Hand-over after the visit to the parts warehouse.

They want an autonomous pallet forklift robot. It must fetch a loaded Euro pallet from the floor, carry it and set it down on the floor elsewhere. Their present trucks travel with the load out in front and catch racks and people in turns, so here the pallet must ride inside the vehicle's own outline. We plan 25 a year.

**Load.** 800 kg on an EN 13698-1 pallet, 1200 x 800 x 144 mm, entered from the short side: two openings 227 wide and 100 high, beside a 145 mm centre block. Pallet and goods stand up to 1.2 m high. Pallets lie up to 20 mm off line sideways, with 250 mm free on each side. Some arrive overweight; the robot must refuse these and not tip.

**Size when travelling.** At most 1.9 m long and 1.35 m wide; empty, under 1.5 m high. Headroom at the pick-up is 2.5 m. The goods lift takes 2.4 t, robot and load together.

**Duty.** 1.8 m/s loaded, and a stop from that speed within 1.5 m. Floor to carrying position in 30 s. Nine hours on a charge, at 52.8 V nominal to suit their chargers. 50 pallets a day, 300 days a year, for eight years.

**Site.** Indoors and dry, concrete with slopes up to 3%, dusty in places. It must hold on these slopes while it handles a pallet.

**People.** They walk the same aisles. Gaps that close within reach must leave 25 mm for a finger (ISO 13854). Stop buttons must be in reach from both sides and one end.

We would build it as any special-machine firm does: our own machining, plate and sheet work, welding, assembly and wiring, with outside suppliers for castings, forgings, mouldings, printed parts, extrusions, gears, heat treatment and coating.

**Design reasoning**

**One swing in place of a lift and a reach**

The pallet starts on the floor ahead of the robot and must end above its wheels. With the forks down, the load's centre lies 1,615 mm ahead of the drive axle; on the deck it lies 30 mm behind it. A mast needs only about 0.7 m of lift, but also a carriage with 1.65 m of horizontal stroke, and it stands in the load's way to the deck. Two arms that swing up and back make both moves with one axis.

Each arm is 965 mm long and turns about a shoulder 600 ahead of the axle and 588 above the floor. It works through 136 degrees. A cradle hangs level between the tips. Its cheeks run back and down to the forks, so that the load's centre is only 50 mm ahead of the tip pins. The fork tops go from 82 mm above the floor to 752, and the pallet comes to rest on three rails at 667. It then lies from 630 behind the axle to 570 ahead, inside a base that is 1,696 long.

The forks are 100 x 60 at 456 centres. That leaves 22 mm to the pallet's outer blocks, so 20 mm off line still enters. There are 880 mm between the flanges of the tip pins and 876 between the deck's raised rails, so a pallet 22 aside still has 16 mm to the rail.

**Keeping it on its wheels**

At full reach the front castors are the tipping line. They stand at 762, and touch the floor at 738 when they trail. The payload's moment is 7.85 kN x 0.877 m = 6.9 kN m. Legs on the floor beside the pallet would remove it, but fixed legs out to the load's centre make the robot 2.46 m long. I use weight: three tail blocks of 44 kg low in the chassis, five plates of 20 kg behind the lift frame's rear wall, and the lift drive at the rear.

The front castors are rigid on the chassis. On rockers pivoted 350 ahead of the axle, they would raise the payload's moment to 9.9 kN m and halve the lever of the robot's own weight. The robot would tip. Only the rear castors share rockers with the drive wheels. These swing 3 degrees, which gives the wheels 18 mm up and down. A spring presses on each rocker's toe with 700 N (13.2 N/mm x 53 mm), to keep the drive wheels down while a load hangs in front.

I count on a reserve of 2.2 kN m with 800 kg at full reach; it would tip at about 1,050 kg. The rocker pivots are load pins, so the robot weighs each floor pallet in its first 20 mm and sets a heavy one down again: one that pulls with more than 7.3 kN m, some 850 kg, or leaves less than 1.8 in reserve. With a load on the forks it stands braked. It drives only once the pallet lies on the deck.

**Turning the arms**

The payload and an 86 kg cradle at 0.965 m need 8.4 kN m, and the arms about 0.3 more. The moment changes sign past the top and is still 0.7 of its full value when the pallet lands on the deck. A cylinder set square to its crank in mid-swing keeps only cos 68 = 0.37 of its lever at both ends, where the load pulls hardest. A chain wheel keeps its full lever throughout.

One 1.5 kW servo drives a 950:1 planetary gearbox, a 20:40 gear pair of module 6, and a two-piece cross shaft with an 11-tooth sprocket at each end. 28B chains lead to 17 teeth at the shoulders, 2,936:1 in all. The shoulders get 4.8 N m x 2,936 x 0.75 = 10.6 kN m against 8.7 needed. The gearbox must give 2.8 kN m, plus the losses in gears and chains, and is rated for 3.7. Each chain pulls 4.35 kN m / 0.121 m = 36 kN, 1/5.6 of its breaking load. One motor also keeps the arms in step, which two would have to do by control. Because the torque reverses, the gears and small sprockets sit on splines. The large sprockets are screwed and dowelled to the arms' hubs.

The hubs run in taper roller bearings on fixed axles. The chain alone bends an axle with 36 kN x 30 mm where its 60 mm bearing seat begins, which makes 51 MPa.

The cradle needs no motor. A sprocket fixed to the frame and an equal one on the tip pin are joined by a 16B chain inside each arm. A parallel rod on a crank of the same 61 mm would fall to 23 mm of lever at the ends. Turnbuckles set the forks level.

**Wheels and braking**

At 1.8 m/s a 250 mm wheel turns at 138 rpm, and its servo at 2,750 through 20:1. The pair pushes 1.4 kN continuously and 4.3 kN at peak. A loaded 3% slope with 2% rolling resistance takes 1.1 kN, and braking 2.16 t at 1.5 m/s² takes 3.2 kN.

**Frames, forks and skins**

At 25 a year, I make the load-bearing frames from laser-cut S355 plate, sawn bar and bent strip, welded. The lift frame is a module of its own, with 20 mm side walls, held to the base by eight M12 screws. The gears sit in a small separate case, because that can be milled after welding and then shimmed until a test bar slides through all four seats of the cross shafts.

The forks are boxes with 6 mm top and back and 4 mm sides. 400 kg at 600 mm bends the blade with 2.35 kN m, about 74 MPa. The shanks enter a 140 x 80 x 5 beam through windows and are welded round; a 12 mm plate inside each shank stands level with the beam's lower wall. Gears, cross shafts, axles and tip pins are 42CrMo4.

Covers and deck are aluminium 5052. The side and end skins are vacuum-formed ABS, since 50 side skins a year don't justify an injection mould. The eight corner skins, with bosses and scanner slots, are sintered PA12.

**Power, cables and stopping**

The 52.8 V, 70 Ah battery slides out at the front. Power passes a fuse and two contactors to the wheel amplifiers on the chassis webs, and through a hatch to the lift. Cables run along the webs and through them in grommets, with slack at the rockers. Two safety scanners at opposite corners start a motor-braked stop. Five stop buttons on the lift frame's covers, two on each side and one at the rear, cut torque and drop all the brakes at once.

**Assembly and service**

The chassis takes its tail weights, rockers, electrics and skins first, then the lift frame, gear case, shafts, arms, cradle, chains and covers. Two lids in the deck open the lift frame, and a window in its cross wall leads on to the gears. The open gears need fresh grease every 5,000 lifts, about every two months here.

**Check against the brief**

- Pallet inside the outline; 1,696 long, 1,262 wide over the stop buttons, 1,339 high empty (limits 1,900, 1,350 and 1,500): met.
- Headroom: a 1.2 m load peaks at 2,147 mm of 2,500. Met.
- Room beside the pallet: the arms take 195 mm, or 215 with 20 mm of offset. Met, within 250. The stop buttons stand out further, but stay 0.7 m short of the pallet.
- 20 mm off line: to be tested. Only 2 mm are left at the forks for the robot's own steering error; beyond that, the tapered noses must push the pallet over. If they can't, the forks have to move in towards the centre block, where 105 mm are free.
- Goods lift: I book 1,265 kg for the robot, but my sum by pieces is nearer 1,360, so 2.2 t loaded, of 2.4. Met either way.
- 800 kg without tipping, heavy pallets refused: to be tested. By the sum of the pieces the reserve is 3.1 kN m. If the robot weighs only the booked figure, about 0.7 kN m of it goes, and a nose-down slope takes more. Goods flush with the pallet's edge also meet the beam 10 mm before the pallet reaches the heels, which takes 0.08 kN m. With only two plates behind the rear wall, these 0.78 kN m would leave 1.4, less than the 1.8 at which the robot refuses a pallet. The other three add 60 kg x 9.81 x 1.48 m = 0.87 kN m, which leaves 2.3 on the level. The pallet's own 25 kg, if the 800 don't include them, take 0.2, and a 3% slope takes 7.85 kN x 0.03 x 0.6 m = 0.14 for the load alone. The robot's share must be added; if less than 1.8 is left, it refuses a rated pallet and needs more tail weight. With 3.1 in reserve, the limit of 1.8 alone would let 950 kg pass, so the robot also refuses by the load's own moment.
- Lift time: 136 degrees at 6 degrees/s is 23 s, which leaves 7 s for ramps and weighing. Met.
- 1.8 m/s: met by the drive, at 2,750 of 3,000 rpm. Stop: the motors brake at 1.5 m/s², which takes 1.8² / (2 x 1.5) = 1.08 m and 3.2 kN and leaves 0.23 s for scanner and controls to react. At 1.2 m/s² it would take 1.35 m and leave 0.08 s, about what a safety scanner alone needs. I estimate 8 kN on the drive wheels with the load on the deck, so this needs a friction of 0.4, and more downhill; for holding I count on only 0.3. At 0.3 it's missed on the level: the wheels give 2.4 kN and rolling resistance adds 0.4, which brakes at 1.3 m/s² and takes 1.25 m, after 0.41 m of reaction. Down a 3% slope it's missed by more: the slope takes 0.6, so 2.2 kN brake at 1.0 m/s² and need 1.6 m, after the same 0.41. Unless tests, on dust too, show more grip, the speed has to come down to at most 1.6 m/s on the level and 1.5 down the slope, which the buyer would have to accept.
- Holding on 3%: missed on dust. I estimate 2.5 kN on the drive wheels, enough for 3.5% at a friction of 0.3, which is to be tested. Dust can use up that margin, so the front castors, which carry some 18 kN at full reach, must get brakes as well, set by the robot itself. Whether these can be had for 80 mm castors, and how they are wired and let go for towing, has still to be worked out.
- Nine hours: 3.7 kWh allows 410 W on average, and the 24 V side alone may take 288 (12 A). Whether the rest covers the warehouse's distances is to be worked out, then tested.
- Life: 50 x 300 x 8 pallets, each lifted once from the floor and once from the deck, load the forks 240,000 times. I estimate 300,000 for the heel; to be tested, with a yearly check for cracks. For the lift chains and open gears, which dust reaches too, I have no life sum yet.
- Finger gaps: missed beside the arms, which pass 4 mm from the rail walls, 6 from the side covers and 16 from the cradle's cheeks (4 at the tip bosses), at the buffers and switches that arms and forks come down on, beside a pallet that lies off line between the raised rails, under the pallet as it lands on the rails or the floor, and under the forks, which stop 22 mm above the floor. The pocket floors under the arms keep 25. The safety controller holds the arms still while a scanner sees anyone within reach, and each halt costs lift time. The scanners can't see past the goods on a pallet that stands on the floor, and the only one at the front stands on the right, so barriers must keep people from the pallet's far end and its left side. Where these can stand in aisles that people use has to be settled with the buyer.
- Stop buttons: two on each side, 600 mm above the floor, and one at the rear, at 580. On the base's skins and the operator panel they would sit at about 300 mm, and one would have to stoop. To be tested with the people who walk there.

The splines have play, so that hobbed shafts always enter broached hubs. It also lets the forks tilt: 2 x 0.16 / 21 x 600 = 9 mm at the noses, of the 18 free above them in the pallet's openings. If this hinders entry in tests, the splines need a closer fit.

**Not yet fit to share an aisle**

The brakes on the front castors and the barriers round a pallet on the floor are not in the model that follows. Both hold up its release, and so does the stop, on the level and down a slope, because people walk beside this robot.

design.py (build123d, millimetres) builds the pieces and their assembly, and ends with product, the parts list, where each made piece names the folder of its shop programs. Its other words: bodies: what moves as one, the first standing still; joins: how the copies of a body hold; joints: a tree, each at 0 in the pose drawn; stops: copies that meet at the end of a range; loops: pins that close a linkage; couples: gears, screws, belts and cables; rolls: how it runs on the floor; springs: their two ends; cables: drawn only; order: each copy with the way it comes from, and how far; show: about six seconds of the product at work; along: threaded on before the wire is fixed; carries: the load of its use; yearly: how many are made in a year; spec: the ratings, loads, sizes and flows of such a product; drives: what moves each axis; tools: tool points with their payload; tolerances: datums, sizes and fits that matter, by piece. Part 1 of 6:

FILE: design.py
"""Mastless pallet robot: a heavy mobile base, and on it two arms that swing a level fork cradle from the floor onto the deck."""

import functools
import math

from build123d import *


X, Y, Z = Vector(1, 0, 0), Vector(0, 1, 0), Vector(0, 0, 1)  # forward, left, up; the origin lies on the floor between the drive wheels
UP, DOWN = (Align.CENTER, Align.CENTER, Align.MIN), (Align.CENTER, Align.CENTER, Align.MAX)
SIDES = (-1, 1)  # right, left
PITCH = {3: 0.5, 4: 0.7, 5: 0.8, 6: 1, 8: 1.25, 10: 1.5, 12: 1.75, 16: 2, 20: 2.5}  # ISO 261, coarse
CLEAR = {3: 3.4, 4: 4.5, 5: 5.5, 6: 6.6, 8: 9, 10: 11, 12: 13.5, 16: 17.5}  # ISO 273, medium
SOCKET_HEADS, BUTTON_HEADS, HEXAGONS = {4: 7, 5: 8.5, 6: 10, 8: 13, 10: 16, 12: 18, 16: 24}, {3: 5.7, 4: 7.6, 5: 9.5, 6: 10.5, 8: 14}, {8: 13, 10: 16, 12: 18, 16: 24}
CLINCH = {5: (6.4, 8.7, 2), 6: (8.7, 11, 4)}  # self-clinching nuts by thread: shank, body, height
KEYS = {40: (12, 8, 5, 3.3)}  # DIN 6885 by shaft: width, height, depth in shaft and hub
SPLINES = {45: (1.25, 34, 25), 68: (1.25, 52, 25), 60: (2, 28, 30)}  # involute splines by size: module, teeth, flank angle; two are hobbed to full depth, the gearbox's is DIN 5480 W60
RUN_OUT, RUN_OUT_R = 16, 2.5  # the hob's room before a shoulder
PILOT = 0.3  # play of a spigot in a cut hole
SLIP = 0.04  # play of a turned slip fit
SPLINE_PLAY = 0.16  # off each tooth of a shaft, 0.07 on each flank
SEAT = 0.014  # oversize of a bearing seat, k6
CUP_FIT = 0.04  # undersize of a bore for a turning outer ring, P7
BUSH_FIT, DOWEL_FIT, SEAL_FIT = 0.08, 0.012, 0.3  # oversize as sold, for H7 bores
LEAD = 1  # lead-in chamfer
EDGE_BREAK = 0.3  # on the cut edges of plates that a hand meets
BEND_LAND = 0.5  # a cut edge that runs on from a bend stays this far short of it


def both(*values):
    return [sign * value for value in values for sign in SIDES]


def grid(us, vs):
    return [(u, v) for u in us for v in vs]


def around(centres, points):
    return [(x + u, y + v) for x, y in centres for u, v in points]


def circle_of(diameter, angles, centre=(0, 0)):
    return [(centre[0] + diameter / 2 * math.cos(math.radians(a)), centre[1] + diameter / 2 * math.sin(math.radians(a))) for a in angles]


def pitch_radius(pitch, teeth):
    return pitch / 2 / math.sin(math.pi / teeth)


# ---- Skins of the base
SKIN_TOP, SKIRT_Z, HIGH_SKIRT_Z, SEAM = 360, 42, 64, 1
SIDE_Y, SIDE_END, SIDE_BULGE, SIDE_T, SIDE_IN = 548, 478, 505, 3, 492
GROOVE_Z, GROOVE_H, GROOVE_SLOPE = 176, 60, 12
DISC_Z, DISC_D, DISC_CAP_D, DISC_H, RECESS_D, RECESS_FLOOR_D, RECESS_DEEP = 187, 226, 186, 12, 262, 216, 35
DISC_BOARD_D, BOARD_T, DISC_LED_D, DISC_LEDS = 208, 1.6, 196, 24
DISC_HOLES, DISC_PLUG_D = circle_of(130, (45, 135, 225, 315)), 30
LATCH_X, LATCH_SIZE, LATCH_POCKET, LATCH_R = 478, (44, 30, 8), (30, 22, 6), 3
END_X, END_R, END_Y, END_IN, END_T, DRAFT = 848, 2400, 378, 737, 3, 3
SLOT_Z = (130, 190)  # the scanners look through here
STRIP_Z, STRIP_H, STRIP_Y, STRIP_DEEP, STRIP_SLOT, STRIP_R = 221, 20, 360, 10, 20.4, 3.5
RIB_Y, RIB_T, RIB_X, RIB_HOLES_Z = 278, 20, 795, (235, 311)
HANGER_W, HANGER_T, HANGER_Z, HANGER_HOLES_Z = 30, 4, (134, 325), (146, 170)
CORNER_T, CORNER_Y, CORNER_STEP, CORNER_R, TIGHT_R = 3, 573, (520, 575), 55, 22
PLAIN_SLOT_Z, PLAIN_STEP_Z, PLAIN_STEP = (143, 205), 82, 12
GUARD_Y, GUARD_X, GUARD_Z, GUARD_T, BULGE_Z, FACET = 597, (588, 750), 338, 6, 238, (20, 15)
SIDE_LASER_X, SIDE_LASER_Z, SIDE_LASER, LASER_HEAD, LASER_SLOT_X = 728, 300, 60, (50, 20), 680
STATUS_AT, STATUS_SIZE, DIMPLE_Z, DIMPLE_ANGLE, DIMPLE_SIZE = (781, 214), (16, 9), 304, 65, (24, 11)
SLOT_SPOT_AT, SLOT_SPOT_D = (641, 553), 20
LIP_X, LIP_H, TARGET_AT, TARGET_POCKET, TARGET_BLOCK = 665, 7, (745, 528), (70, 50, 12), (26, 18, 10)
BOSS, BOSS_X, BOSS_ALONG, BOSS_HIGH_Z, PILOT_HOLE = 18, 560, 72, 326, 3.3
PANEL_Y, PANEL_SLOPE, PANEL_FOOT_Z, PANEL_SIZE = 196, 50, 246, (364, 108, 3)
PANEL_HOLES = grid(both(172), both(44))
PANEL_SCREEN, SCREEN_SIZE, SCREEN_LAP, SCREEN_HOLES = (0, 0), (156, 80), (12, 6), grid(both(72), (0,))
PANEL_BUTTONS, PANEL_SOCKETS, BUTTON_D = [(-142, 30), (-108, 30), (112, 30)], [(128, 2), (128, -28)], 16  # on, off, brake release; pendant, service
PANEL_SWITCH = (-149, 4)

# ---- Top plate of the base
BASE_H, TOP_T, TOP_SIZE, TOP_R = 370, 8, (1470, 980), 25
TOP_HOLES = grid((0, *both(254, 508)), both(212, 425))
MOUNT_HOLES, MOUNT_CLEAR = grid(both(127, 381), both(200, 415)) + grid(both(660), both(200)), 26
LIFT_HOLES, LIFT_CLEAR, LIFT_RING = grid(both(668), both(318)), 56, (44, 22, 6)
HATCH_X, HATCH_SIZE, HATCH_LAP = -286, (242, 314, 3), 20
HATCH_HOLES, HATCH_WAYS = grid((HATCH_X - 110, HATCH_X + 110), both(146)), grid((HATCH_X + 78,), both(40))
GROMMET_HOLE, GROMMET_WALL = 40, 3

# ---- Chassis of the base
LADDER_T, LADDER_Y, LADDER_RAIL, LADDER_SIDE = 12, 445, (178, 230), 325
LADDER_BAYS = [(-632, -465), (-435, -110), (-86, 86), (110, 632)]
LADDER_Z = BASE_H - TOP_T - LADDER_T
FLOOR_Z, FLOOR_T, FLOOR_X, FLOOR_Y = 35, 4, 635, 350
FLOOR_TOP = FLOOR_Z + FLOOR_T
BAY_X, BAY_Y = (133, 440), 535  # the floor reaches out under the amplifiers
WHEEL_GUARD, WHEEL_GUARD_Y, WHEEL_GUARD_T = [(142, FLOOR_TOP), (142, 275), (-85, 275), (-135, 225)], 485, 3
WEB_Y, WEB_T, WALL_X, WALL_T, WINDOW_R = 345, 10, 732, 8, 25
WEB_IN, WALL_IN = WEB_Y - WEB_T, WALL_X - WALL_T
SHELF_X, SHELF_CORNER, SHELF_T, SHELF_TOP, SHELF_WAY, SHELF_WAY_D = 815, (10, 40), 15, 127, (664, 200), 36  # the way passes the flat twin charging cable and two sensor leads
SHELF_Z, SHELF_HOLES, SKIN_WASHER = SHELF_TOP - SHELF_T, grid((770,), both(60, 170)), (18, 6.4, 1.6)  # ISO 7093
BULKHEAD_X, BULKHEAD_T, BULKHEAD_WINDOW = (-450, -98, 98), 6, (300, 90, 320)
TAIL_WEIGHT, TAIL_WEIGHT_R, TAIL_WEIGHTS_Y, TAIL_HOLES = (160, 218), 6, (-220, 0, 220), grid(both(70), (80,))  # square bar and its length; they balance the pallet on the forks
GUSSET_X, GUSSET_SIZE = both(135, 580), (96, 70, 8)
DRIVE_WINDOW, BATTERY_DOOR, BATTERY_RAIL_Y = (80, 230), (175, 337), 120  # openings: half width, top
WAY_D, WEB_WAYS, WEB_SLOT, WEB_SLOT_L = 44, [*grid(both(650), (286,)), *grid(both(360), (290,)), *grid((-172,), (238, 308))], (260, 190), 220
FRAME_T, FRAME_R, FRAME_Z, FRAME_NOTCH, FRAME_STEP = 4, 5, (100, 340), (470, 225), (380, 130)
FRAME_Y, FRAME_LEG_X, FRAME_KNEE_X, FRAME_FOOT = 529, 440, 600, (394, 298)
FRAME_END_X = WALL_X + FRAME_T
FRAME_KNEE_Y = FRAME_Y - (FRAME_END_X - FRAME_KNEE_X)
FRAME_WEB_HOLES, FRAME_WALL_HOLES = grid((408,), (250, 315)), grid((316,), (235, 311))
SCANNER_Z, SCANNER_H, SCANNER_OUT, SCANNER_D = 196, 66, 80, 92
SCANNER_HOLES, SIDE_LASER_HOLES, LOW_LASER_HOLES = grid(both(34), (210, 248)), grid(both(20), (SIDE_LASER_Z,)), grid(both(20), (113,))
LASER_WAYS, LASER_WAY_D = grid((0,), (229, SIDE_LASER_Z, 113)), 14

# ---- Running gear
WHEEL_D, WHEEL_W, WHEEL_Y, RIM_D, WHEEL_WEB = 250, 60, 448, 206, 12
AXLE_Z = WHEEL_D / 2
WHEEL_HOLES = circle_of(124, (0, 90, 180, 270))
ROCKER_X, ROCKER_Y, ROCKER_T, ROCKER_SWING, ROCKER_NOSE, ROCKER_TOE = -350, 355, 20, 3, 72, (126, 76)
ROCKER_OUT = ROCKER_Y + ROCKER_T
ROCKER_STOP, ROCKER_STOP_D = (ROCKER_X - 125, AXLE_Z + 35), 30  # behind the load pin, whose reading then goes on falling when the rocker hangs on its stop
SPRING_AT, SPRING_D, SPRING_WIRE, SPRING_COILS, SPRING_FREE, SPRING_L = (106, 382), 56, 6, 8, 183, 130  # 700 N on each rocker's toe keep the drive wheels down under a load on the forks
SPRING_SEAT_T, SPRING_PILOT = 6, (43, 12)
SPRING_Z = [ROCKER_TOE[1] + SPRING_SEAT_T + z for z in (0, SPRING_L)]
BRACKET_W, BRACKET_T, BRACKET_R, BRACKET_TOP, BRACKET_HOLES = 62, 6, 10, 264, around([(SPRING_AT[0], 250)], grid(both(20), (0,)))
PIN_D, PIN_SPIGOT, PIN_FLANGE, PIN_HOLES = 40, 56, (110, 14), circle_of(84, (45, 135, 225, 315))
PIVOT_BOSS_D, PIVOT_COLLAR, PIVOT_BOSS_Y, PIVOT_BUSH = 64, (74, 6), (352, 448), (PIN_D, 44, 26, 53, 2)  # bush: bore, outside, length, flange, its thickness
PIN_END, PIN_SOCKET = PIVOT_BOSS_Y[1] + PIVOT_BUSH[4] - WEB_IN + 0.1, 12
END_WASHER = (60, 6)
CASTOR_D, CASTOR_TRAIL, CASTOR_PLATE, CASTOR_HOLES = 80, 24, (104, 128, 8), grid(both(40), both(52))
FRONT_CASTOR, REAR_CASTOR, PAD_SIZE = (762, 250), (-555, 436), (110, 146)
WHEEL_BOX_D, WHEEL_BOX_L, WHEEL_BOX_NOSE, WHEEL_SHAFT_D, WHEEL_RATIO = 130, 110, (90, 32), 40, 20
WHEEL_BOX_HOLES = circle_of(110, range(0, 360, 60))
WHEEL_HUB_Y, WHEEL_HUB_D, WHEEL_HUB_FLANGE, WHEEL_KEY = (391, 480), 64, (156, 16), 63
MOTOR_W, MOTOR_FLANGE, MOTOR_L, BRAKE_L, ENCODER_L, MOTOR_SHAFT, MOTOR_SPIGOT = 110, 12, 150, 40, 25, (19, 40), 95
MOTOR_HOLES, COUPLING_D, SET_SCREW = circle_of(130, (45, 135, 225, 315)), 42, (6, 8, 13)  # set screw: thread, length, from the servo's face

# ---- Electrics of the base: the battery slides out at the front, the rest sits on the webs behind the side skins
FOOT_T = 4
BATTERY_X, BATTERY_SIZE, BATTERY_BOLTS = 640, (535, 330, 200), grid((690,), both(BATTERY_RAIL_Y))  # x of its front face
RUNNER, RUNNER_HOLES = (36, 5), grid(both(80, 240), (0,))
BATTERY_TRAVEL, BATTERY_LUG_Z, BATTERY_STOP, BATTERY_STOP_HOLES = 400, 240, (167, 203, 22), grid((190,), both(11))  # stop: from y, to y, half height
AMPLIFIER_AT, CONTROLLER_AT, PLUG_AT = (249, 100), (235, 268), (-266, 298)
CASE_SIZE, CASE_HOLES, PLUG_HOLES = (150, 100, 50), grid(both(68), both(38)), grid((0,), both(34))
CONTACTOR_AT, CONTACTOR_HOLES = [(-293, 246), (-240, 312)], grid(both(34), (0,))
FUSE_AT, FUSE_HOLES = (-290, 234), grid(both(52), (0,))
CONVERTER_AT, CONVERTER_W, CONVERTER_HOLES, BUSBAR_AT, BUSBAR_HOLES = (0, 313), 62, grid(both(68), both(24)), (0, 318), grid(both(62), (0,))
RELAY_AT, RELAY_HOLES, WHEEL_RESISTOR_AT = (-100, 311), grid((0,), both(26)), (530, 110)  # the brake relay on the right web, the precharge relay on the left
HEEL_EYE_AT, HEEL_EYE_SIZE, HEEL_EYE_HOLES, HEEL_EYE_Z, HEEL_EYE_D = (800, 0), (16, 30, 32), grid((0,), both(21)), 88, 14
CHARGER_X, CHARGER_H, CHARGER_HOLES = 760, 52, grid((0,), both(105))
SPEAKER_AT, SPEAKER_D, SPEAKER_HOLES = grid(both(220), (166,)), 60, grid(both(30), both(30))

# ---- Lift module: housing
MODULE_X, MODULE_Y, LEDGE_Z, COVER_T, COVER_R, COVER_Z = (-780, 805), 600, 656, 3, 4, 372
REAR_IN, FRONT_IN = MODULE_X[0] + COVER_T, MODULE_X[1] - COVER_T
POCKET_Z = 479  # floor and nose under each arm, the ledge's end and the bevel each leave 25 for a finger, ISO 13854
COVER_END_X, LEDGE_END_X, CHAMFER, BEVEL_Z, BEVEL_X = 710, 365, (120, 40), 515, 701
RAIL_Y, RAIL_Z, RAIL_X, RAIL_SLOPE_X, CHAIN_SLOT_X = (438, 522), 735, -550, (90, 40), -100
BEVEL_Y, EAR_Z = RAIL_Y[0] - SEAM, BEVEL_Z - COVER_R - COVER_T  # a pallet that stands 22 aside passes with 15 to spare
DECK_T, LID_T, LID_X, LID_Y, LID_SIZE, LID_LAP = 6, 4, -5, 204, (1210, 244), 22
LID_AT, LID_HOLES = grid((LID_X,), both(LID_Y)), grid(both(594, 200), both(111))
LOAD_RAIL_X, LOAD_RAIL_Y, LOAD_RAIL, DECK_RIB = (-760, 698), 380, (100, 8), (50, 6)  # a rail under each of the pallet's three runners, EN 13698-1
LAMP_AT, LAMP_D = grid((-456, -392), (472,)), 22
STOPS_AT, REAR_STOP_AT, STOP_HEAD_D, STOP_D = grid((-440, 250), (600,)), (530, 580), 60, 22  # x, z on each side cover, and y, z on the rear one; IEC 60947-5: a panel hole of 22.3
STOP_PLATE = (80, 80, 2)
EYE_AT, EYE_D, EYE_WELL_D = (430, 0), 18, 28  # the deck's sensor, sunk 6 in the middle rail
TAB_X, TAB_Y, TAB_L, TAB_Z, TAB_T = 385, -572, 210, 289, 4
TAB_EYE, TAB_HOLES = (TAB_X, 328), grid((0,), both(24))
TAB_BOLTS, TAB_WAY, TAB_WAY_D = grid((TAB_X - 40, TAB_X + 40), (TAB_Y - 15,)), (TAB_X, TAB_Y + 24), 28  # the way passes the sensor's plug
TAB_CABLE_WAY = 5  # in the grommet's membrane

# ---- Lift module: frame
SOLE_T = 5
SOLE_TOP, SOLE_WASHER = BASE_H + SOLE_T, (37, 13, 3)  # ISO 7093
SOLE_BOLTS, BEARER_BOLTS = (grid((end * 381, end * 660), both(200)) for end in (1, -1))
SOLE_WINDOWS = [(-676, -157, -170, 170), (-640, -260, -390, -245), (-640, -260, 245, 390), (-115, 285, -390, 390), (405, 636, -385, 385),
                (-700, 660, -485, -442), (-700, 660, 442, 485)]  # from x, to x, from y, to y; all lie over the base's top plate
SIDE_WALL_Y, SIDE_WALL_T, SIDE_WINDOWS, SIDE_WINDOW_Z, MOTOR_NOTCH = 433, 20, [(-205, 45), (75, 325), (385, 500)], (411, 618), 80
SIDE_WALL_IN = SIDE_WALL_Y - SIDE_WALL_T
BAR_W, BAR_T, BAR_TOP, LONG_BARS_X, SHORT_BAR_X, BAR_Y = 30, 15, LEDGE_Z - COVER_T, (-745, -235, 343), 685, 588
BAR_Z, DECK_Z = BAR_TOP - BAR_T, BAR_TOP + DECK_T
DECK_HOLES_Y, LEDGE_HOLE_Y = (0, *both(LOAD_RAIL_Y)), 562  # M10; to lift the module, four hoist rings take the place of the corner screws
CROSS_WALLS_X, CROSS_WALL_T, REAR_WALL_X, REAR_WALL_T, REAR_WALL_PROUD = (*LONG_BARS_X[1:], SHORT_BAR_X), 6, -686, 12, 8
CROSS_WINDOWS, CROSS_WINDOW_Z = [(-385, -160), (-85, 85), (160, 385)], (410, 610)
GEAR_WALL_Y, GEAR_WALL_T, GEAR_CASE_X, GEAR_CASE_Z = 130, 20, (-683, -253), (380, 648)
GEAR_CASE_IN, WRAP_T, WRAP_END, TIE_H = GEAR_WALL_Y - GEAR_WALL_T, 8, -512, 60
BEARER_Y, BEARER_T, GEAR_FOOT, GEAR_SHIM_T, FOOT_WASHER = (140, 220), 15, (44, 50, 20), 2, (30, 13, 6)  # DIN 7349
BEARER_TOP, GEAR_FEET_AT = SOLE_TOP + BEARER_T, grid((GEAR_CASE_X[0] + GEAR_FOOT[0] / 2, GEAR_CASE_X[1] - GEAR_FOOT[0] / 2), both(158))
LUGS_X, LUG_H, LUG_HOLE_Z = (-745, -235, 320, 685), 35, 400
SIDE_WALL_CLAMPS, GEAR_WALL_CLAMPS = grid((-270, 520), (405, 625)), grid((-620, -330), (400, 628))  # screws hold the walls here while their seats are milled
REAR_COVER_HOLES, FRONT_COVER_HOLES = (grid(both(SIDE_WALL_Y - SIDE_WALL_T / 2), levels) for levels in ((415, 610), (410, 490)))
WEIGHT_T, WEIGHTS, WEIGHT_HOLES = 12, 5, grid(both(300), (440, 580))
BUFFER_AT, BUFFER_SIZE, BUFFER_STUD, BUFFER_POST, BUFFER_RIB = (728, 545), (40, 15), 14, (30, 115.4), (80, 12)
RESTS_X, REST_BLOCK_L = (-660, LONG_BARS_X[1]), 45
GUIDE_L, GUIDE_T, GUIDE_LIP, GUIDE_GAP = 60, 20, 6, 2
TRAY_X, TRAY_Y, TRAY_T, TRAY_HOLES = (-150, 320), 330, 2, grid((-133, 303), both(200))
TRAY_TOP = SOLE_TOP + TRAY_T
LIFT_AMPLIFIER_AT, LIFT_CONTACTOR_AT, LIFT_FUSE_AT = (-20, -250), [(160, -40), (160, -130)], (-20, -52)
LIFT_SAFETY_AT, RESISTOR_AT, INTERFACE_AT = (22, 220), (190, -250), (190, 120)
DYNAMIC_BRAKE_AT, LIFT_RELAY_AT = (-20, -138), (190, 250)
INTERFACE_SIZE, INTERFACE_HOLES, STANDOFF = (130, 90), grid(both(60), both(40)), (4.2, 12)

# ---- Lift drive
SHOULDER, CROSS = (600, 588), (-380, 516)
MODULE, PINION_TEETH, WHEEL_TEETH, BACKLASH = 6, 20, 40, 0.2
GEARBOX = (CROSS[0] - MODULE * (PINION_TEETH + WHEEL_TEETH) / 2, CROSS[1])
GEAR_Y, GEAR_FACE, PINION_FACE, GEAR_HUB_D, GEAR_HUB_Y = 44, 76, 82, 105, 87.5
GEARBOX_RATIO, GEARBOX_FLANGE, GEARBOX_SPIGOT, GEARBOX_L, GEARBOX_SPLINE = 950, (245, 16), 150, 235, 60
GEARBOX_HOLES = circle_of(220, range(30, 360, 60))
CROSS_D, CROSS_BODY_D, CROSS_Y, CROSS_SPLINE, SHAFT_WASHER = 70, 80, (25, 520), 68, (90, 8)
ROLLER_BEARING = (70, 125, 38)  # 22214, sealed
HOUSING_D, HOUSING_FLANGE_D, HOUSING_LIP, HOUSING_HOLES, OUTER_FLANGE_T = 140, 194, 3, circle_of(170, (45, 135, 225, 315)), 8
HOUSING_BORE = ROLLER_BEARING[1] - 11
SHIM_T, END_FLOAT = 2, 0.5  # each shaft floats between its two housings; the shim takes up the frame's welding error
OUTER_BEARING_Y = SIDE_WALL_Y + OUTER_FLANGE_T - HOUSING_LIP - SHIM_T - END_FLOAT - ROLLER_BEARING[2]
SPACER_D, SPACER_T = 82, 4
LIFT_CHAIN = (44.45, 27.94, 30.99, 37.08, 65.1)  # ISO 606 28B-1: pitch, roller, inner width, plate height, pin length
LEVEL_CHAIN = (25.4, 15.88, 17.02, 21, 36.1)  # ISO 606 16B-1
LIFT_ROD, LEVEL_ROD = 24, 14  # threads of the turnbuckles
BIG_TEETH, SMALL_TEETH, LIFT_TOOTH_W, LIFT_CHAIN_Y = 17, 11, 29.4, 478
SMALL_HUB = (106, OUTER_BEARING_Y + ROLLER_BEARING[2] + SPACER_T, CROSS_Y[1] + 1)  # diameter, from y, to y
LEVEL_TEETH, LEVEL_TOOTH_W, LEVEL_CHAIN_Y, LEVEL_HUB, LEVEL_SPLINE = 15, 16, 563, (70, 548, 583), 45
TAPER_BEARING = (60, 95, 23, 17.5)  # 32012: bore, outside, width, width of the cup
AXLE_D, AXLE_FLANGE, AXLE_HOLES, AXLE_SHIM_T = 70, (120, 16), circle_of(96, range(30, 360, 60)), 3
SPIGOT_PLAY, FRAME_DOWEL_L = 0.1, 28  # housings, gearbox and axles each stand on a spigot in a milled seat, H8/e7; one dowel clocks them
HOUSING_DOWEL, GEARBOX_DOWEL, AXLE_DOWEL = circle_of(170, (0,)), circle_of(220, (60,)), circle_of(96, (180,))
HUB_Y, HUB_D, HUB_BARREL_D, HUB_SEATS_Y, SEAL_W, HUB_SINK = (436, 537), 114, 160, (471, 501), 10, (18, 4)
HUB_HOLES, HUB_DOWELS, DOWEL = circle_of(137, [a for a in range(0, 360, 30) if a % 180]), circle_of(137, (0, 180)), (12, 60)  # the dowels' holes are reamed through hub and arm together
DOWEL_SLOT, SPROCKET_PLAY = 14, 0.5  # one dowel locates the big sprocket, the other clocks it in a slot, and its bore stays clear of the hub
DOWEL_SEAT, DOWEL_SLIP = DOWEL[0] - 0.02, DOWEL[0] + 0.2  # reamed under, where a dowel stays, and drilled over, where a flange slides onto it
ENCODER_RING, READER_AT, READER_HOLES = (126, 8), (SHOULDER[0], SHOULDER[1] - 74), grid(both(14), (0,))
GUARD_DISC_D, GUARD_DISC_Y, GUARD_SEAT_D = 260, (513.5, 515.5), 157
WALL_WAYS = [(SHOULDER[0], 425), (762, 450)]

# ---- Arms and cradle
ARM_L, ARM_R, ARM_ANGLE = 38 * LEVEL_CHAIN[0], 80, 3
ARM_WORK, ARM_TRIP, ARM_RANGE = (-3, 133), (-3.5, 134.5), (-4, 135)  # the working ends, beyond them the safety switches, and then the buffers
ARM_Y, ARM_PLATE_T, BAND = 526, 12, (50, 4)
ARM_POSTS, ARM_POST_D = grid((150, 380, 610, 840), (0,)), 20
AXLE_CAP_D, TIP_CAP, TIP_CAP_HOLES = 80, (76, 66, 2), [(-52, -50), (-52, 50), (60, 0)]  # tip cap: radius, reach back, thickness
TIP_D, TIP_FLANGE, TIP_BEARING, TIP_CLIP = 50, (104, 12), (75, 35, 28, 66), (78, 2.5, 2.65)  # ISO 12240-1 E 50: outside, width, outer ring, sphere; DIN 472: groove, ring, slot
TIP_BOSS, TIP_BOSS_FLANGE_D, TIP_BOSS_HOLES = (88, 514, 552), 130, circle_of(106, range(30, 360, 60))  # diameter, from y, to y
TIP_BEARING_Y = LEVEL_HUB[1] - TIP_BEARING[1] / 2
TIP_SEAT_Y = [TIP_BEARING_Y + half for half in both(TIP_BEARING[2] / 2)]
TIP_HOLES, TIP_WASHER, TIP_SHIM = circle_of(78, range(0, 360, 60)), (62, 5), (62, 3)  # the shims take up the weldments' errors in width
CHEEK_Y, CHEEK_T, CHEEK_R, CHEEK_BACK, CHEEK_LOW, CHEEK_SLOPES = LEVEL_HUB[1] - TIP_BEARING[1] - TIP_SHIM[1], 4, 70, -630, -356, (24, 27)
CHEEK_IN = CHEEK_Y - 2 * CHEEK_T - BAND[0]
FORK_Y, FORK_W, FORK_H, FORK_SIDE_T, FORK_T = 228, 100, 60, 4, 6  # enters the 227 x 100 openings of EN 13698-1
FORK_R, HEEL_R, HEEL_PLATE_T = 14, 36, 10
FORK_FACE, FORK_TOP, FORK_L, FORK_TAPER = -550, -506, 1150, 180
FORK_NOSE, NOSE_TAPER = (100, 20), 25  # the noses find a pallet that stands 45 aside
BEAM, BEAM_AT = (80, 140, 5), (FORK_FACE - FORK_H / 2, -278)
BEAM_WINDOWS, BEAM_WINDOW_R = [(FORK_H + 2, FORK_W + 2), (FORK_H - FORK_T, FORK_W - FORK_SIDE_T)], 3  # each shank enters the lower with 1 a side and stops under the upper; set in a jig, it is welded all round in both
SHANK_REBATE, SHANK_REBATE_L = 3, 150  # there its four seams lie in rebates, under its faces
SHANK_PLATE_T, SHANK_PLATE_Z = 12, BEAM_AT[1] - (BEAM[1] - BEAM[2]) / 2  # level with the beam's bottom wall, behind the lower weld, whose toes are ground smooth
TIP = circle_of(2 * ARM_L, (ARM_ANGLE,), SHOULDER)[0]
RESTS_AT = grid(RESTS_X[:1], both(FORK_Y)) + grid(RESTS_X[1:], both(LID_Y))
LIMIT_AT, STOW_AT, SWITCH_L, SWITCH_LUG_T = (760, 535), (-190, LID_Y), 60, 6  # a switch under each arm, and one under each stowed fork
LIMIT_D, LIMIT_GAP, LIMIT_LUG_Z, STOW_D, STOW_GAP, STOW_LUG_Z = 12, 4, 458, 18, 8, 624  # thread, switching distance, middle of the lug
TRIP_LOW, TRIP_HIGH = (math.radians(ARM_ANGLE + angle) for angle in ARM_TRIP)
LIMIT_Z = round(SHOULDER[1] - ARM_R / math.cos(TRIP_LOW) + (LIMIT_AT[0] - SHOULDER[0]) * math.tan(TRIP_LOW) - LIMIT_GAP, 1)
STOW_Z = round(SHOULDER[1] + ARM_L * math.sin(TRIP_HIGH) + FORK_TOP - FORK_H - STOW_GAP, 1)


# ---- Sketching and drilling aids
def facing(point, out):
    """A place whose z points out of a face."""
    out = Vector(out).normalized()
    return Location(Plane(point, X if abs(out.X) < 0.01 else Z.cross(out), out))


def on_top(points, z, way=1):
    return [facing((x, y, z), way * Z) for x, y in points]


def on_side(points, y, way):
    return [facing((x, y, z), way * Y) for x, z in points]


def on_end(points, x, way):
    return [facing((x, y, z), way * X) for y, z in points]


def outline(corners):
    """A face through corners (u, v) or (u, v, radius)."""
    with BuildSketch() as face:
        with BuildLine():
            Polyline(*[c[:2] for c in corners], close=True)
        make_face()
        for u, v, radius in (c for c in corners if len(c) == 3):
            fillet(face.vertices().sort_by_distance((u, v, 0))[0], radius)
    flat = face.sketch.face()
    return Sketch([flat if flat.normal_at().Z > 0 else -flat])


def window(u0, u1, v0, v1, radius=0):
    return outline([(u, v, radius)[:3 if radius else 2] for u, v in ((u0, v0), (u1, v0), (u1, v1), (u0, v1))])


def inset(corners, depth):
    """The line that runs depth to the left of an open line of corners, with concentric radii."""
    points = [Vector(c[:2]) for c in corners]
    ways = [(b - a).normalized() for a, b in zip(points, points[1:])]
    line = []
    for corner, point, a, b in zip(corners, points, ways[:1] + ways, ways + ways[-1:]):
        moved = point + Z.cross(a + b) * depth / (1 + a.dot(b))
        line.append((moved.X, moved.Y, *(r - depth * math.copysign(1, a.cross(b).Z) for r in corner[2:])))
    return line


def strip(points, thickness, radius):
    """The section of a bent sheet that lies to the left of the points, with that inner radius."""
    turns = [(Vector(b) - Vector(a)).cross(Vector(c) - Vector(b)).Z for a, b, c in zip(points, points[1:], points[2:])]
    face = [points[0], *((*p, radius + thickness * (turn > 0)) for p, turn in zip(points[1:], turns)), points[-1]]
    return outline(face + inset(face, thickness)[::-1])


def section(corners):
    """Half the section of a round piece, through corners (diameter, z) or (diameter, z, chamfer)."""
    points, line = [Vector(c[0] / 2, c[1]) for c in corners], []
    for corner, before, point, after in zip(corners, points[-1:] + points, points, points[1:] + points[:1]):
        line += [point + (other - point).normalized() * corner[2] for other in (before, after)] if corner[2:] else [point]
    return Plane.XZ * outline([(p.X, p.Y) for p in line])


def revolved(*corners):
    with BuildPart() as body:
        revolve(section(corners), Axis.Z)
    return body.part


def drill(places, diameter, depth):
    with Locations(*places):
        Cylinder(diameter / 2, depth, align=DOWN, mode=Mode.SUBTRACT)


def drill_blind(places, diameter, depth):
    point = diameter / 2 / math.tan(math.radians(59))
    drill(places, diameter, depth)
    with Locations(*[place * Pos(0, 0, -depth) for place in places]):
        Cone(0, diameter / 2, point, align=DOWN, mode=Mode.SUBTRACT)


def tap_blind(places, thread, depth):
    drill_blind(places, round(thread - PITCH[thread], 1), depth + 3 * PITCH[thread])
    drill(places, thread, depth)


def countersink(places, thread, depth):
    drill(places, CLEAR[thread], depth)
    with Locations(*places):
        Cone(thread / 2, 1.12 * thread, 0.62 * thread, align=DOWN, mode=Mode.SUBTRACT)  # ISO 10642


def holes(points, diameter):
    with Locations(*points):
        Circle(diameter / 2, mode=Mode.SUBTRACT)


def break_edges(plate, thickness, size):
    """Chamfers the outline and windows of a flat or bent plate on both faces; size 0 leaves it as cut."""
    through = lambda edge: edge.geom_type == GeomType.LINE and abs(edge.length - thickness) < 0.001
    if size:
        cut_faces = [face for face in plate.faces() if sum(map(through, face.edges())) == 2]
        chamfer([edge for face in cut_faces for edge in face.edges() if not through(edge)], size)


def key_seat(shaft, z):
    """The floor of a keyway in a shaft that lies along z."""
    return Location(Plane((shaft / 2 - KEYS[shaft][2], 0, z), Z, X))


def shaft_keyway(shaft, z, length):
    with BuildSketch() as slot:
        SlotOverall(length, KEYS[shaft][0])
    extrude(key_seat(shaft, z) * slot.sketch, KEYS[shaft][1], mode=Mode.SUBTRACT)


def hub_keyway(bore, length):
    width, _, _, depth = KEYS[bore]
    Box(bore / 2 + depth, width, 3 * length, align=(Align.MIN, Align.CENTER, Align.CENTER), mode=Mode.SUBTRACT)


def spline_sizes(size):
    """The diameters of a shaft's tips and roots and of a hub's bore, and a tooth's thickness on the pitch circle."""
    module, teeth, angle = SPLINES[size]
    if angle == 30:  # DIN 5480
        return size - 0.2 * module, size - 2.3 * module, size - 2 * module, math.pi * module / 2 + (size - module * (teeth + 1.1)) * math.tan(math.radians(angle))
    return module * (teeth + 2), module * (teeth - 2.5), module * (teeth - 2), math.pi * module / 2


def spline_corners(size, play=0):
    """The teeth of a spline, with one on +x; each short involute flank is drawn as three chords"""
    (module, teeth, angle), (tips, root, _, thickness) = SPLINES[size], spline_sizes(size)
    pitch_d, pressure, involute = module * teeth, math.radians(angle), lambda a: math.tan(a) - a
    half = lambda d: math.degrees((thickness - play) / pitch_d + involute(pressure) - involute(math.acos(pitch_d * math.cos(pressure) / d)))
    flank = [root + (tips + 0.2 * module - root) * share for share in (0, 0.3, 0.6, 1)]
    return [circle_of(d, [360 * k / teeth + side * half(d)])[0] for k in range(teeth) for side in SIDES for d in flank[::-side]]


def shaft_spline(size, low, high):
    with BuildSketch() as gaps:
        Circle(size / 2 + 1)
        add(outline(spline_corners(size, SPLINE_PLAY)), mode=Mode.SUBTRACT)
    extrude(Plane.XY.offset(low) * gaps.sketch, high - low, dir=Z, mode=Mode.SUBTRACT)


def hub_spline(size, low, high):
    extrude(Plane.XY.offset(low) * outline(spline_corners(size)), high - low, dir=Z, mode=Mode.SUBTRACT)


def run_out_diameter(size):
    return round(spline_sizes(size)[1] - 0.4, 1)


def run_out(size, low):
    """The groove between a spline and its shoulder, with round corners."""
    root = run_out_diameter(size) / 2
    revolve(Plane.XZ * outline([(root, low, RUN_OUT_R), (size, low), (size, low + RUN_OUT), (root, low + RUN_OUT, RUN_OUT_R)]), Axis.Z, mode=Mode.SUBTRACT)


# ---- Skins of the base
def side_shape(gap=0):
    """A side skin seen from the side."""
    with BuildSketch() as shape:
        with BuildLine():
            front, rear = [ThreePointArc((s * (SIDE_END + gap), SKIRT_Z), (s * (SIDE_BULGE + gap), (SKIRT_Z + SKIN_TOP) / 2), (s * (SIDE_END + gap), SKIN_TOP)) for s in SIDES]
            Line(front @ 0, rear @ 0)
            Line(front @ 1, rear @ 1)
        make_face()
    return shape.sketch


def disc_place(depth=0):
    return facing((0, SIDE_Y - RECESS_DEEP - depth, DISC_Z), Y)


def side_body(depth, past=20):
    """All that lies more than depth under a side skin's face."""
    low, high, floor = GROOVE_Z - GROOVE_H / 2, GROOVE_Z + GROOVE_H / 2, FRAME_Y + SIDE_T
    lean = math.tan(math.radians(DRAFT))
    face = inset([(SIDE_Y, SKIRT_Z - past), (SIDE_Y, low, 7), (floor, low + GROOVE_SLOPE, 4), (floor, high - GROOVE_SLOPE, 4), (SIDE_Y, high, 7),
                  (SIDE_Y, SKIN_TOP - (SIDE_Y - SIDE_IN) * lean, 8), (SIDE_IN - past, SKIN_TOP + past * lean)], depth)
    recess = inset([(RECESS_D - RECESS_FLOOR_D / 2, 2 * RECESS_DEEP), (RECESS_FLOOR_D / 2, 0, 3), (0, 0)], depth)
    with BuildPart() as body:
        extrude(Plane.YZ * outline([*face, (face[-1][0], face[0][1])]), SIDE_BULGE + past, both=True)
        revolve(disc_place() * (Plane.XZ * outline([*recess, (0, recess[0][1])])), Axis((0, 0, DISC_Z), Y), mode=Mode.SUBTRACT)
    return body.part


def make_side_skin():
    with BuildPart() as skin:
        add(side_body(0))
        add(side_body(SIDE_T, 30), mode=Mode.SUBTRACT)
        extrude(Plane.XZ.offset(-SIDE_IN) * side_shape(), SIDE_Y - SIDE_IN + 1, dir=Y, mode=Mode.INTERSECT)
        drill(on_side(grid(both(LATCH_X), (GROOVE_Z,)), FRAME_Y + SIDE_T, 1), CLEAR[6], SIDE_T)
        drill([disc_place()], DISC_PLUG_D, SIDE_T)
        drill([disc_place() * Pos(p) for p in DISC_HOLES], CLEAR[4], SIDE_T)
    return skin.part


def make_light_ring():
    """Opal diffuser; it stands on the LED board, and the cap's rim holds it."""
    with BuildPart() as ring:
        revolve(section([(DISC_BOARD_D - 4, 0), (DISC_BOARD_D + 2, 0), (DISC_D, DISC_H - 1), (DISC_D, DISC_H), (DISC_CAP_D + PILOT, DISC_H), (DISC_CAP_D + PILOT, DISC_H - 3),
                         (DISC_CAP_D - 8, DISC_H - 3), (DISC_CAP_D - 8, DISC_H - 7), (DISC_BOARD_D - 4, DISC_H - 7)]), Axis.Z)
    return ring.part


def make_light_cap():
    with BuildPart() as cap:
        revolve(section([(0, 0), (DISC_CAP_D - 40, 0, 0.5), (DISC_CAP_D - 40, DISC_H - 3), (DISC_CAP_D, DISC_H - 3), (DISC_CAP_D, DISC_H, 0.5), (0, DISC_H)]), Axis.Z)
        tap_blind(on_top(DISC_HOLES, 0, -1), 4, 7)
    return cap.part


def make_light_board():
    with BuildPart() as board:
        with BuildSketch():
            Circle(DISC_BOARD_D / 2)
            holes(DISC_HOLES, 4.3)
        extrude(amount=BOARD_T)
    return board.part


def latch_blank():
    with BuildPart() as plate:
        with BuildSketch():
            RectangleRounded(*LATCH_SIZE[:2], 2)
            holes([(0, 0)], CLEAR[6])
        extrude(amount=LATCH_SIZE[2])
    return plate.part


def make_latch_plate():
    with BuildPart() as plate:
        add(latch_blank())
        with BuildSketch(Plane.XY.offset(LATCH_SIZE[2])):
            RectangleRounded(*LATCH_POCKET[:2], LATCH_R)
        extrude(amount=-LATCH_POCKET[2], mode=Mode.SUBTRACT)
    return plate.part


def make_stop_plate():
    """The yellow ground of a stop button, whose nut clamps it on the cover."""
    with BuildPart() as plate:
        with BuildSketch():
            RectangleRounded(*STOP_PLATE[:2], 14)
            holes([(0, 0)], STOP_D + PILOT)
        extrude(amount=STOP_PLATE[2])
    return plate.part


END_AXIS = Axis((END_X - END_R, 0, 0), Z)
END_DROP, HANGER_FACE = (END_X - END_IN) * math.tan(math.radians(DRAFT)), WALL_X + HANGER_T


def swept_end(corners):
    """A section (x, z) carried round the bow of the base's end."""
    with BuildPart() as body:
        revolve((Plane.XZ * outline(corners)).rotate(END_AXIS, -11), END_AXIS, 22)
    return body.part


def upper_end_body(depth):
    back = 2 * END_IN - END_X
    return swept_end(inset([(back, SLOT_Z[1] - 2 * END_DROP), (END_X, SLOT_Z[1], 7), (END_X, SKIN_TOP - END_DROP, 7), (back, SKIN_TOP + END_DROP)], depth))


def lower_end_body(depth):
    low = HIGH_SKIRT_Z - 20
    face = inset([(END_X, low), (END_X - (SLOT_Z[0] - low) * math.tan(math.radians(DRAFT)), SLOT_Z[0], 7), (END_IN - 40, SLOT_Z[0])], depth)
    return swept_end([*face, (face[-1][0], face[0][1])])


def trim_end(low, high):
    extrude(Plane.XY.offset(low) * window(END_IN, END_X + 1, SEAM - END_Y, END_Y - SEAM), high - low, mode=Mode.INTERSECT)


def cut_strip_slot():
    extrude(Plane.YZ.offset(END_X - 50) * window(-STRIP_Y, STRIP_Y, STRIP_Z - STRIP_SLOT / 2, STRIP_Z + STRIP_SLOT / 2, STRIP_R), 60, mode=Mode.SUBTRACT)


def make_front_skin():
    with BuildPart() as skin:
        add(upper_end_body(0))
        add(upper_end_body(END_T), mode=Mode.SUBTRACT)
        trim_end(SLOT_Z[0], BASE_H)
        cut_strip_slot()
    return skin.part


def panel_plane(out=0):
    """The sloping floor of the operator panel's recess, at the panel's middle."""
    up_slope = Vector(-math.cos(math.radians(PANEL_SLOPE)), 0, math.sin(math.radians(PANEL_SLOPE)))
    return Plane(Vector(END_X, 0, PANEL_FOOT_Z) + up_slope * 76, Y, Y.cross(up_slope)).offset(out)


def rear_body(depth):
    """The upper end with the panel's recess, whose walls lean out for draft."""
    lean = math.tan(math.radians(2 * DRAFT))
    with BuildPart() as recess:
        with BuildSketch(panel_plane(-depth)):
            Rectangle(2 * (PANEL_Y + depth), 300)
        with BuildSketch(panel_plane(100 - depth)):
            Rectangle(2 * (PANEL_Y + depth + 100 * lean), 300)
        loft()
        fillet(recess.edges().filter_by(lambda e: abs(abs(e.center().Y) - PANEL_Y - depth) < 0.01), 4 + depth)
    with BuildPart() as body:
        add(upper_end_body(depth))
        add(recess.part, mode=Mode.SUBTRACT)
        fillet(body.edges(Select.NEW), 6.5 - depth)
    return body.part


def panel_opening():
    """What the router takes out of the recess's floor, seen from the end."""
    middle, reach = panel_plane(-END_T / 2).origin.Z, (PANEL_SIZE[1] / 2 - 7) * math.sin(math.radians(PANEL_SLOPE))
    return *both(PANEL_SIZE[0] / 2 - 22), middle - reach, middle + reach + 2, 6


def make_rear_skin():
    with BuildPart() as skin:
        add(rear_body(0))
        add(rear_body(END_T), mode=Mode.SUBTRACT)
        trim_end(SLOT_Z[0], BASE_H)
        cut_strip_slot()
        extrude(Plane.YZ.offset(END_IN) * window(*panel_opening()), END_X - END_IN, mode=Mode.SUBTRACT)
        drill([panel_plane().location * Pos(p) for p in PANEL_HOLES], CLEAR[4], END_T)
    return skin.part


def make_lower_skin():
    with BuildPart() as skin:
        add(lower_end_body(0))
        add(lower_end_body(END_T), mode=Mode.SUBTRACT)
        trim_end(HIGH_SKIRT_Z, SLOT_Z[1])
        drill(on_top(SHELF_HOLES, SHELF_TOP + END_T), CLEAR[6], END_T)
    return skin.part


def make_front_lower_skin():
    """The same forming, with a hole for the pallet sensor."""
    with BuildPart() as skin:
        add(make_lower_skin())
        drill(on_end([(HEEL_EYE_AT[1], HEEL_EYE_Z)], END_X, 1), HEEL_EYE_D, 3 * END_T)
    return skin.part


def make_skin_rib():
    """Glued between the top and bottom walls of an upper end skin."""
    with BuildPart() as rib:
        with BuildSketch(Plane.XZ):
            add(window(HANGER_FACE, RIB_X, SLOT_Z[0], BASE_H))
            add(window(HANGER_FACE + 24, RIB_X, RIB_HOLES_Z[0] - 20, RIB_HOLES_Z[1] + 20), mode=Mode.SUBTRACT)
        extrude(amount=RIB_T / 2, both=True)
        add(Pos(0, -RIB_Y, 0) * upper_end_body(END_T + 0.1), mode=Mode.INTERSECT)
        drill_blind(on_end(grid((0,), RIB_HOLES_Z), HANGER_FACE, -1), PILOT_HOLE, 14)
    return rib.part


def make_skin_hanger():
    """Hangs from a rib into the scanners' slot, where a key reaches its screws."""
    with BuildPart() as hanger:
        with BuildSketch():
            add(window(*both(HANGER_W / 2), *HANGER_Z, 4))
            holes(grid((0,), RIB_HOLES_Z), CLEAR[4])
            holes(grid((0,), HANGER_HOLES_Z), CLEAR[6])
        extrude(amount=HANGER_T)
    return hanger.part


def bow_band(outer, inner, half):
    with BuildSketch() as band:
        with Locations((END_X - END_R, 0)):
            Circle(END_R - outer)
            Circle(END_R - inner, mode=Mode.SUBTRACT)
        add(window(END_IN, END_X + 9, -half, half), mode=Mode.INTERSECT)
    return band.sketch


def make_light_bar():
    with BuildPart() as bar:
        with BuildSketch():
            add(bow_band(0, END_T + 1, STRIP_Y - 4))
            add(bow_band(END_T + 0.1, STRIP_DEEP, STRIP_Y + 10))  # its ends are glued behind the skin
        extrude(amount=STRIP_H / 2, both=True)
    return bar.part


def make_operator_panel(edge_break=EDGE_BREAK):
    with BuildPart() as panel:
        with BuildSketch():
            RectangleRounded(*PANEL_SIZE[:2], 8)
            holes(PANEL_HOLES, CLEAR[4])
            holes([*PANEL_BUTTONS, *PANEL_SOCKETS, PANEL_SWITCH], BUTTON_D + PILOT)
            with Locations(PANEL_SCREEN):
                Rectangle(*(size - 2 * lap + PILOT for size, lap in zip(SCREEN_SIZE, SCREEN_LAP)), mode=Mode.SUBTRACT)
            holes(around([PANEL_SCREEN], SCREEN_HOLES), 3)
        extrude(amount=PANEL_SIZE[2])
        break_edges(panel, PANEL_SIZE[2], edge_break)
    return panel.part


KNEE = Plane(((FRAME_KNEE_X + FRAME_END_X) / 2, (FRAME_Y + FRAME_KNEE_Y) / 2, 0), (-1, 1, 0), (1, 1, 0))  # the corner frame's slanted face: along, up, out


def boss_places(slot, upper):
    """Where a corner skin's bosses meet its frame; z points into the frame."""
    z = slot[1] + 14 if upper else slot[0] - 16
    return [*on_side(grid((BOSS_X,), (z, BOSS_HIGH_Z)[:1 + upper]), FRAME_Y, -1), facing(KNEE.from_local_coords((-BOSS_ALONG, z, 0)), -KNEE.z_dir)]

def corner_plan(side_y, radius, depth=0):
    """A corner of the base from above, depth under its face."""
    step = (CORNER_STEP[0], CORNER_STEP[1] + (side_y - CORNER_Y) / 2)
    face = inset([(END_X + 9, side_y), (step[1], side_y, 30), (step[0], SIDE_Y, 30), (FRAME_LEG_X, SIDE_Y)], depth)
    with BuildSketch() as plan:
        add(outline([*face, (FRAME_LEG_X, FRAME_FOOT[1]), (END_X + 9, FRAME_FOOT[1])]))
        with Locations((END_X - END_R, 0)):
            Circle(END_R - depth, mode=Mode.INTERSECT)
        fillet(plan.vertices().sort_by_distance((END_X, side_y, 0))[0], radius - depth)
    return plan.sketch


def corner_block(side_y, radius, low, high, depth, edges=(5, 5)):
    with BuildPart() as block:
        extrude(Plane.XY.offset(low + depth) * corner_plan(side_y, radius, depth), high - low - 2 * depth)
        for level, edge in zip((0, -1), edges):
            if edge > depth:
                chamfer_or_fillet = fillet if edge < 6 else chamfer
                chamfer_or_fillet([e for e in block.edges().group_by(Axis.Z)[level] if e.center().X > FRAME_LEG_X + 1 and e.center().Y > FRAME_FOOT[1] + 1], edge - depth * (1 if edge < 6 else 0.6))
    return block.part


def finish_corner(slot, upper):
    """Adds the bosses, and cuts a corner skin back to its frame, the top plate and its neighbours."""
    places = boss_places(slot, upper)
    for place in places:
        z = place.position.Z
        low, high = (z - BOSS / 2, SKIN_TOP - 1) if z == BOSS_HIGH_Z else (slot[1] + 1, z + BOSS / 2) if upper else (z - BOSS / 2, slot[0] - 1)
        with Locations(Pos(0, 0, (low + high) / 2 - z) * place):
            Box(BOSS, high - low, BOSS, align=DOWN)
    drill_blind(places, PILOT_HOLE, 14)
    extrude(outline([(0, 0), (FRAME_END_X, 0), (FRAME_END_X, FRAME_KNEE_Y), (FRAME_KNEE_X, FRAME_Y), (0, FRAME_Y)]), LADDER_Z, mode=Mode.SUBTRACT)
    extrude(Plane.XY.offset(LADDER_Z) * outline([(0, 0), (END_IN, 0), (END_IN, SIDE_IN, TOP_R), (0, SIDE_IN)]), BASE_H, mode=Mode.SUBTRACT)
    extrude(window(0, 2 * END_X, 0, END_Y), BASE_H, mode=Mode.SUBTRACT)
    extrude(Plane.XZ * side_shape(SEAM), GUARD_Y, dir=Y, mode=Mode.SUBTRACT)


def corner_seam(side_y, z, x0, x1):
    """A level seam in a corner's face."""
    with BuildSketch(mode=Mode.PRIVATE) as seam:
        add(window(x0, x1, FRAME_FOOT[1] + 1, side_y + 1))
        add(corner_plan(side_y, CORNER_R, SEAM), mode=Mode.SUBTRACT)
    extrude(Plane.XY.offset(z - SEAM / 2) * seam.sketch, SEAM, dir=Z, mode=Mode.SUBTRACT)


def make_upper_corner():
    with BuildPart() as skin:
        add(corner_block(CORNER_Y, CORNER_R, PLAIN_SLOT_Z[1], SKIN_TOP, 0))
        add(corner_block(CORNER_Y, CORNER_R, PLAIN_SLOT_Z[1], SKIN_TOP, CORNER_T), mode=Mode.SUBTRACT)
        corner_seam(CORNER_Y, PLAIN_SLOT_Z[1] + LIP_H, LIP_X, END_X)
        finish_corner(PLAIN_SLOT_Z, True)
        with BuildSketch(Plane.XY.offset(SKIN_TOP)):  # the seams round the aerial windows
            with Locations((712, 530)):
                RectangleRounded(96, 56, 14)
                RectangleRounded(93, 53, 12.5, mode=Mode.SUBTRACT)
            with Locations((770, 432)):
                SlotOverall(84, 50, rotation=90)
                SlotOverall(81, 47, rotation=90, mode=Mode.SUBTRACT)
        extrude(amount=-1, mode=Mode.SUBTRACT)
    return skin.part


def make_lower_corner():
    with BuildPart() as skin:
        add(corner_block(CORNER_Y, CORNER_R, PLAIN_STEP_Z, PLAIN_SLOT_Z[0], 0, (5, 5)))
        add(corner_block(CORNER_Y - PLAIN_STEP, 2 * CORNER_R, SKIRT_Z, PLAIN_STEP_Z + 20, 0, (0, 0)))
        add(corner_block(CORNER_Y, CORNER_R, PLAIN_STEP_Z, PLAIN_SLOT_Z[0], CORNER_T, (0, 5)), mode=Mode.SUBTRACT)
        add(corner_block(CORNER_Y - PLAIN_STEP, 2 * CORNER_R, 0, PLAIN_STEP_Z + 20, CORNER_T, (0, 0)), mode=Mode.SUBTRACT)
        corner_seam(CORNER_Y, PLAIN_SLOT_Z[0] - LIP_H, LIP_X, END_X)
        length, width, deep = TARGET_POCKET  # the pocket in the slot's floor, with its two blocks
        for wall, mode in ((CORNER_T, Mode.ADD), (0, Mode.SUBTRACT)):
            with BuildSketch(Plane.XY.offset(PLAIN_SLOT_Z[0])):
                with Locations(TARGET_AT):
                    RectangleRounded(length + 2 * wall, width + 2 * wall, 8 + wall)
            extrude(amount=-deep - wall, mode=mode)
        with Locations(*on_top(around([TARGET_AT], grid((0,), both(width / 4 - 1))), PLAIN_SLOT_Z[0] - deep)):
            Box(*TARGET_BLOCK, align=UP)
        finish_corner(PLAIN_SLOT_Z, False)
    return skin.part


def dimple_place():
    """The floor of the dimple on a scanner corner's upright edge."""
    y = CORNER_Y - TIGHT_R
    centre, out = Vector(END_X - END_R + math.sqrt((END_R - TIGHT_R) ** 2 - y ** 2), y, DIMPLE_Z), X.rotate(Axis.Z, DIMPLE_ANGLE)
    return facing(centre + out * (TIGHT_R - CORNER_T / 2), out)
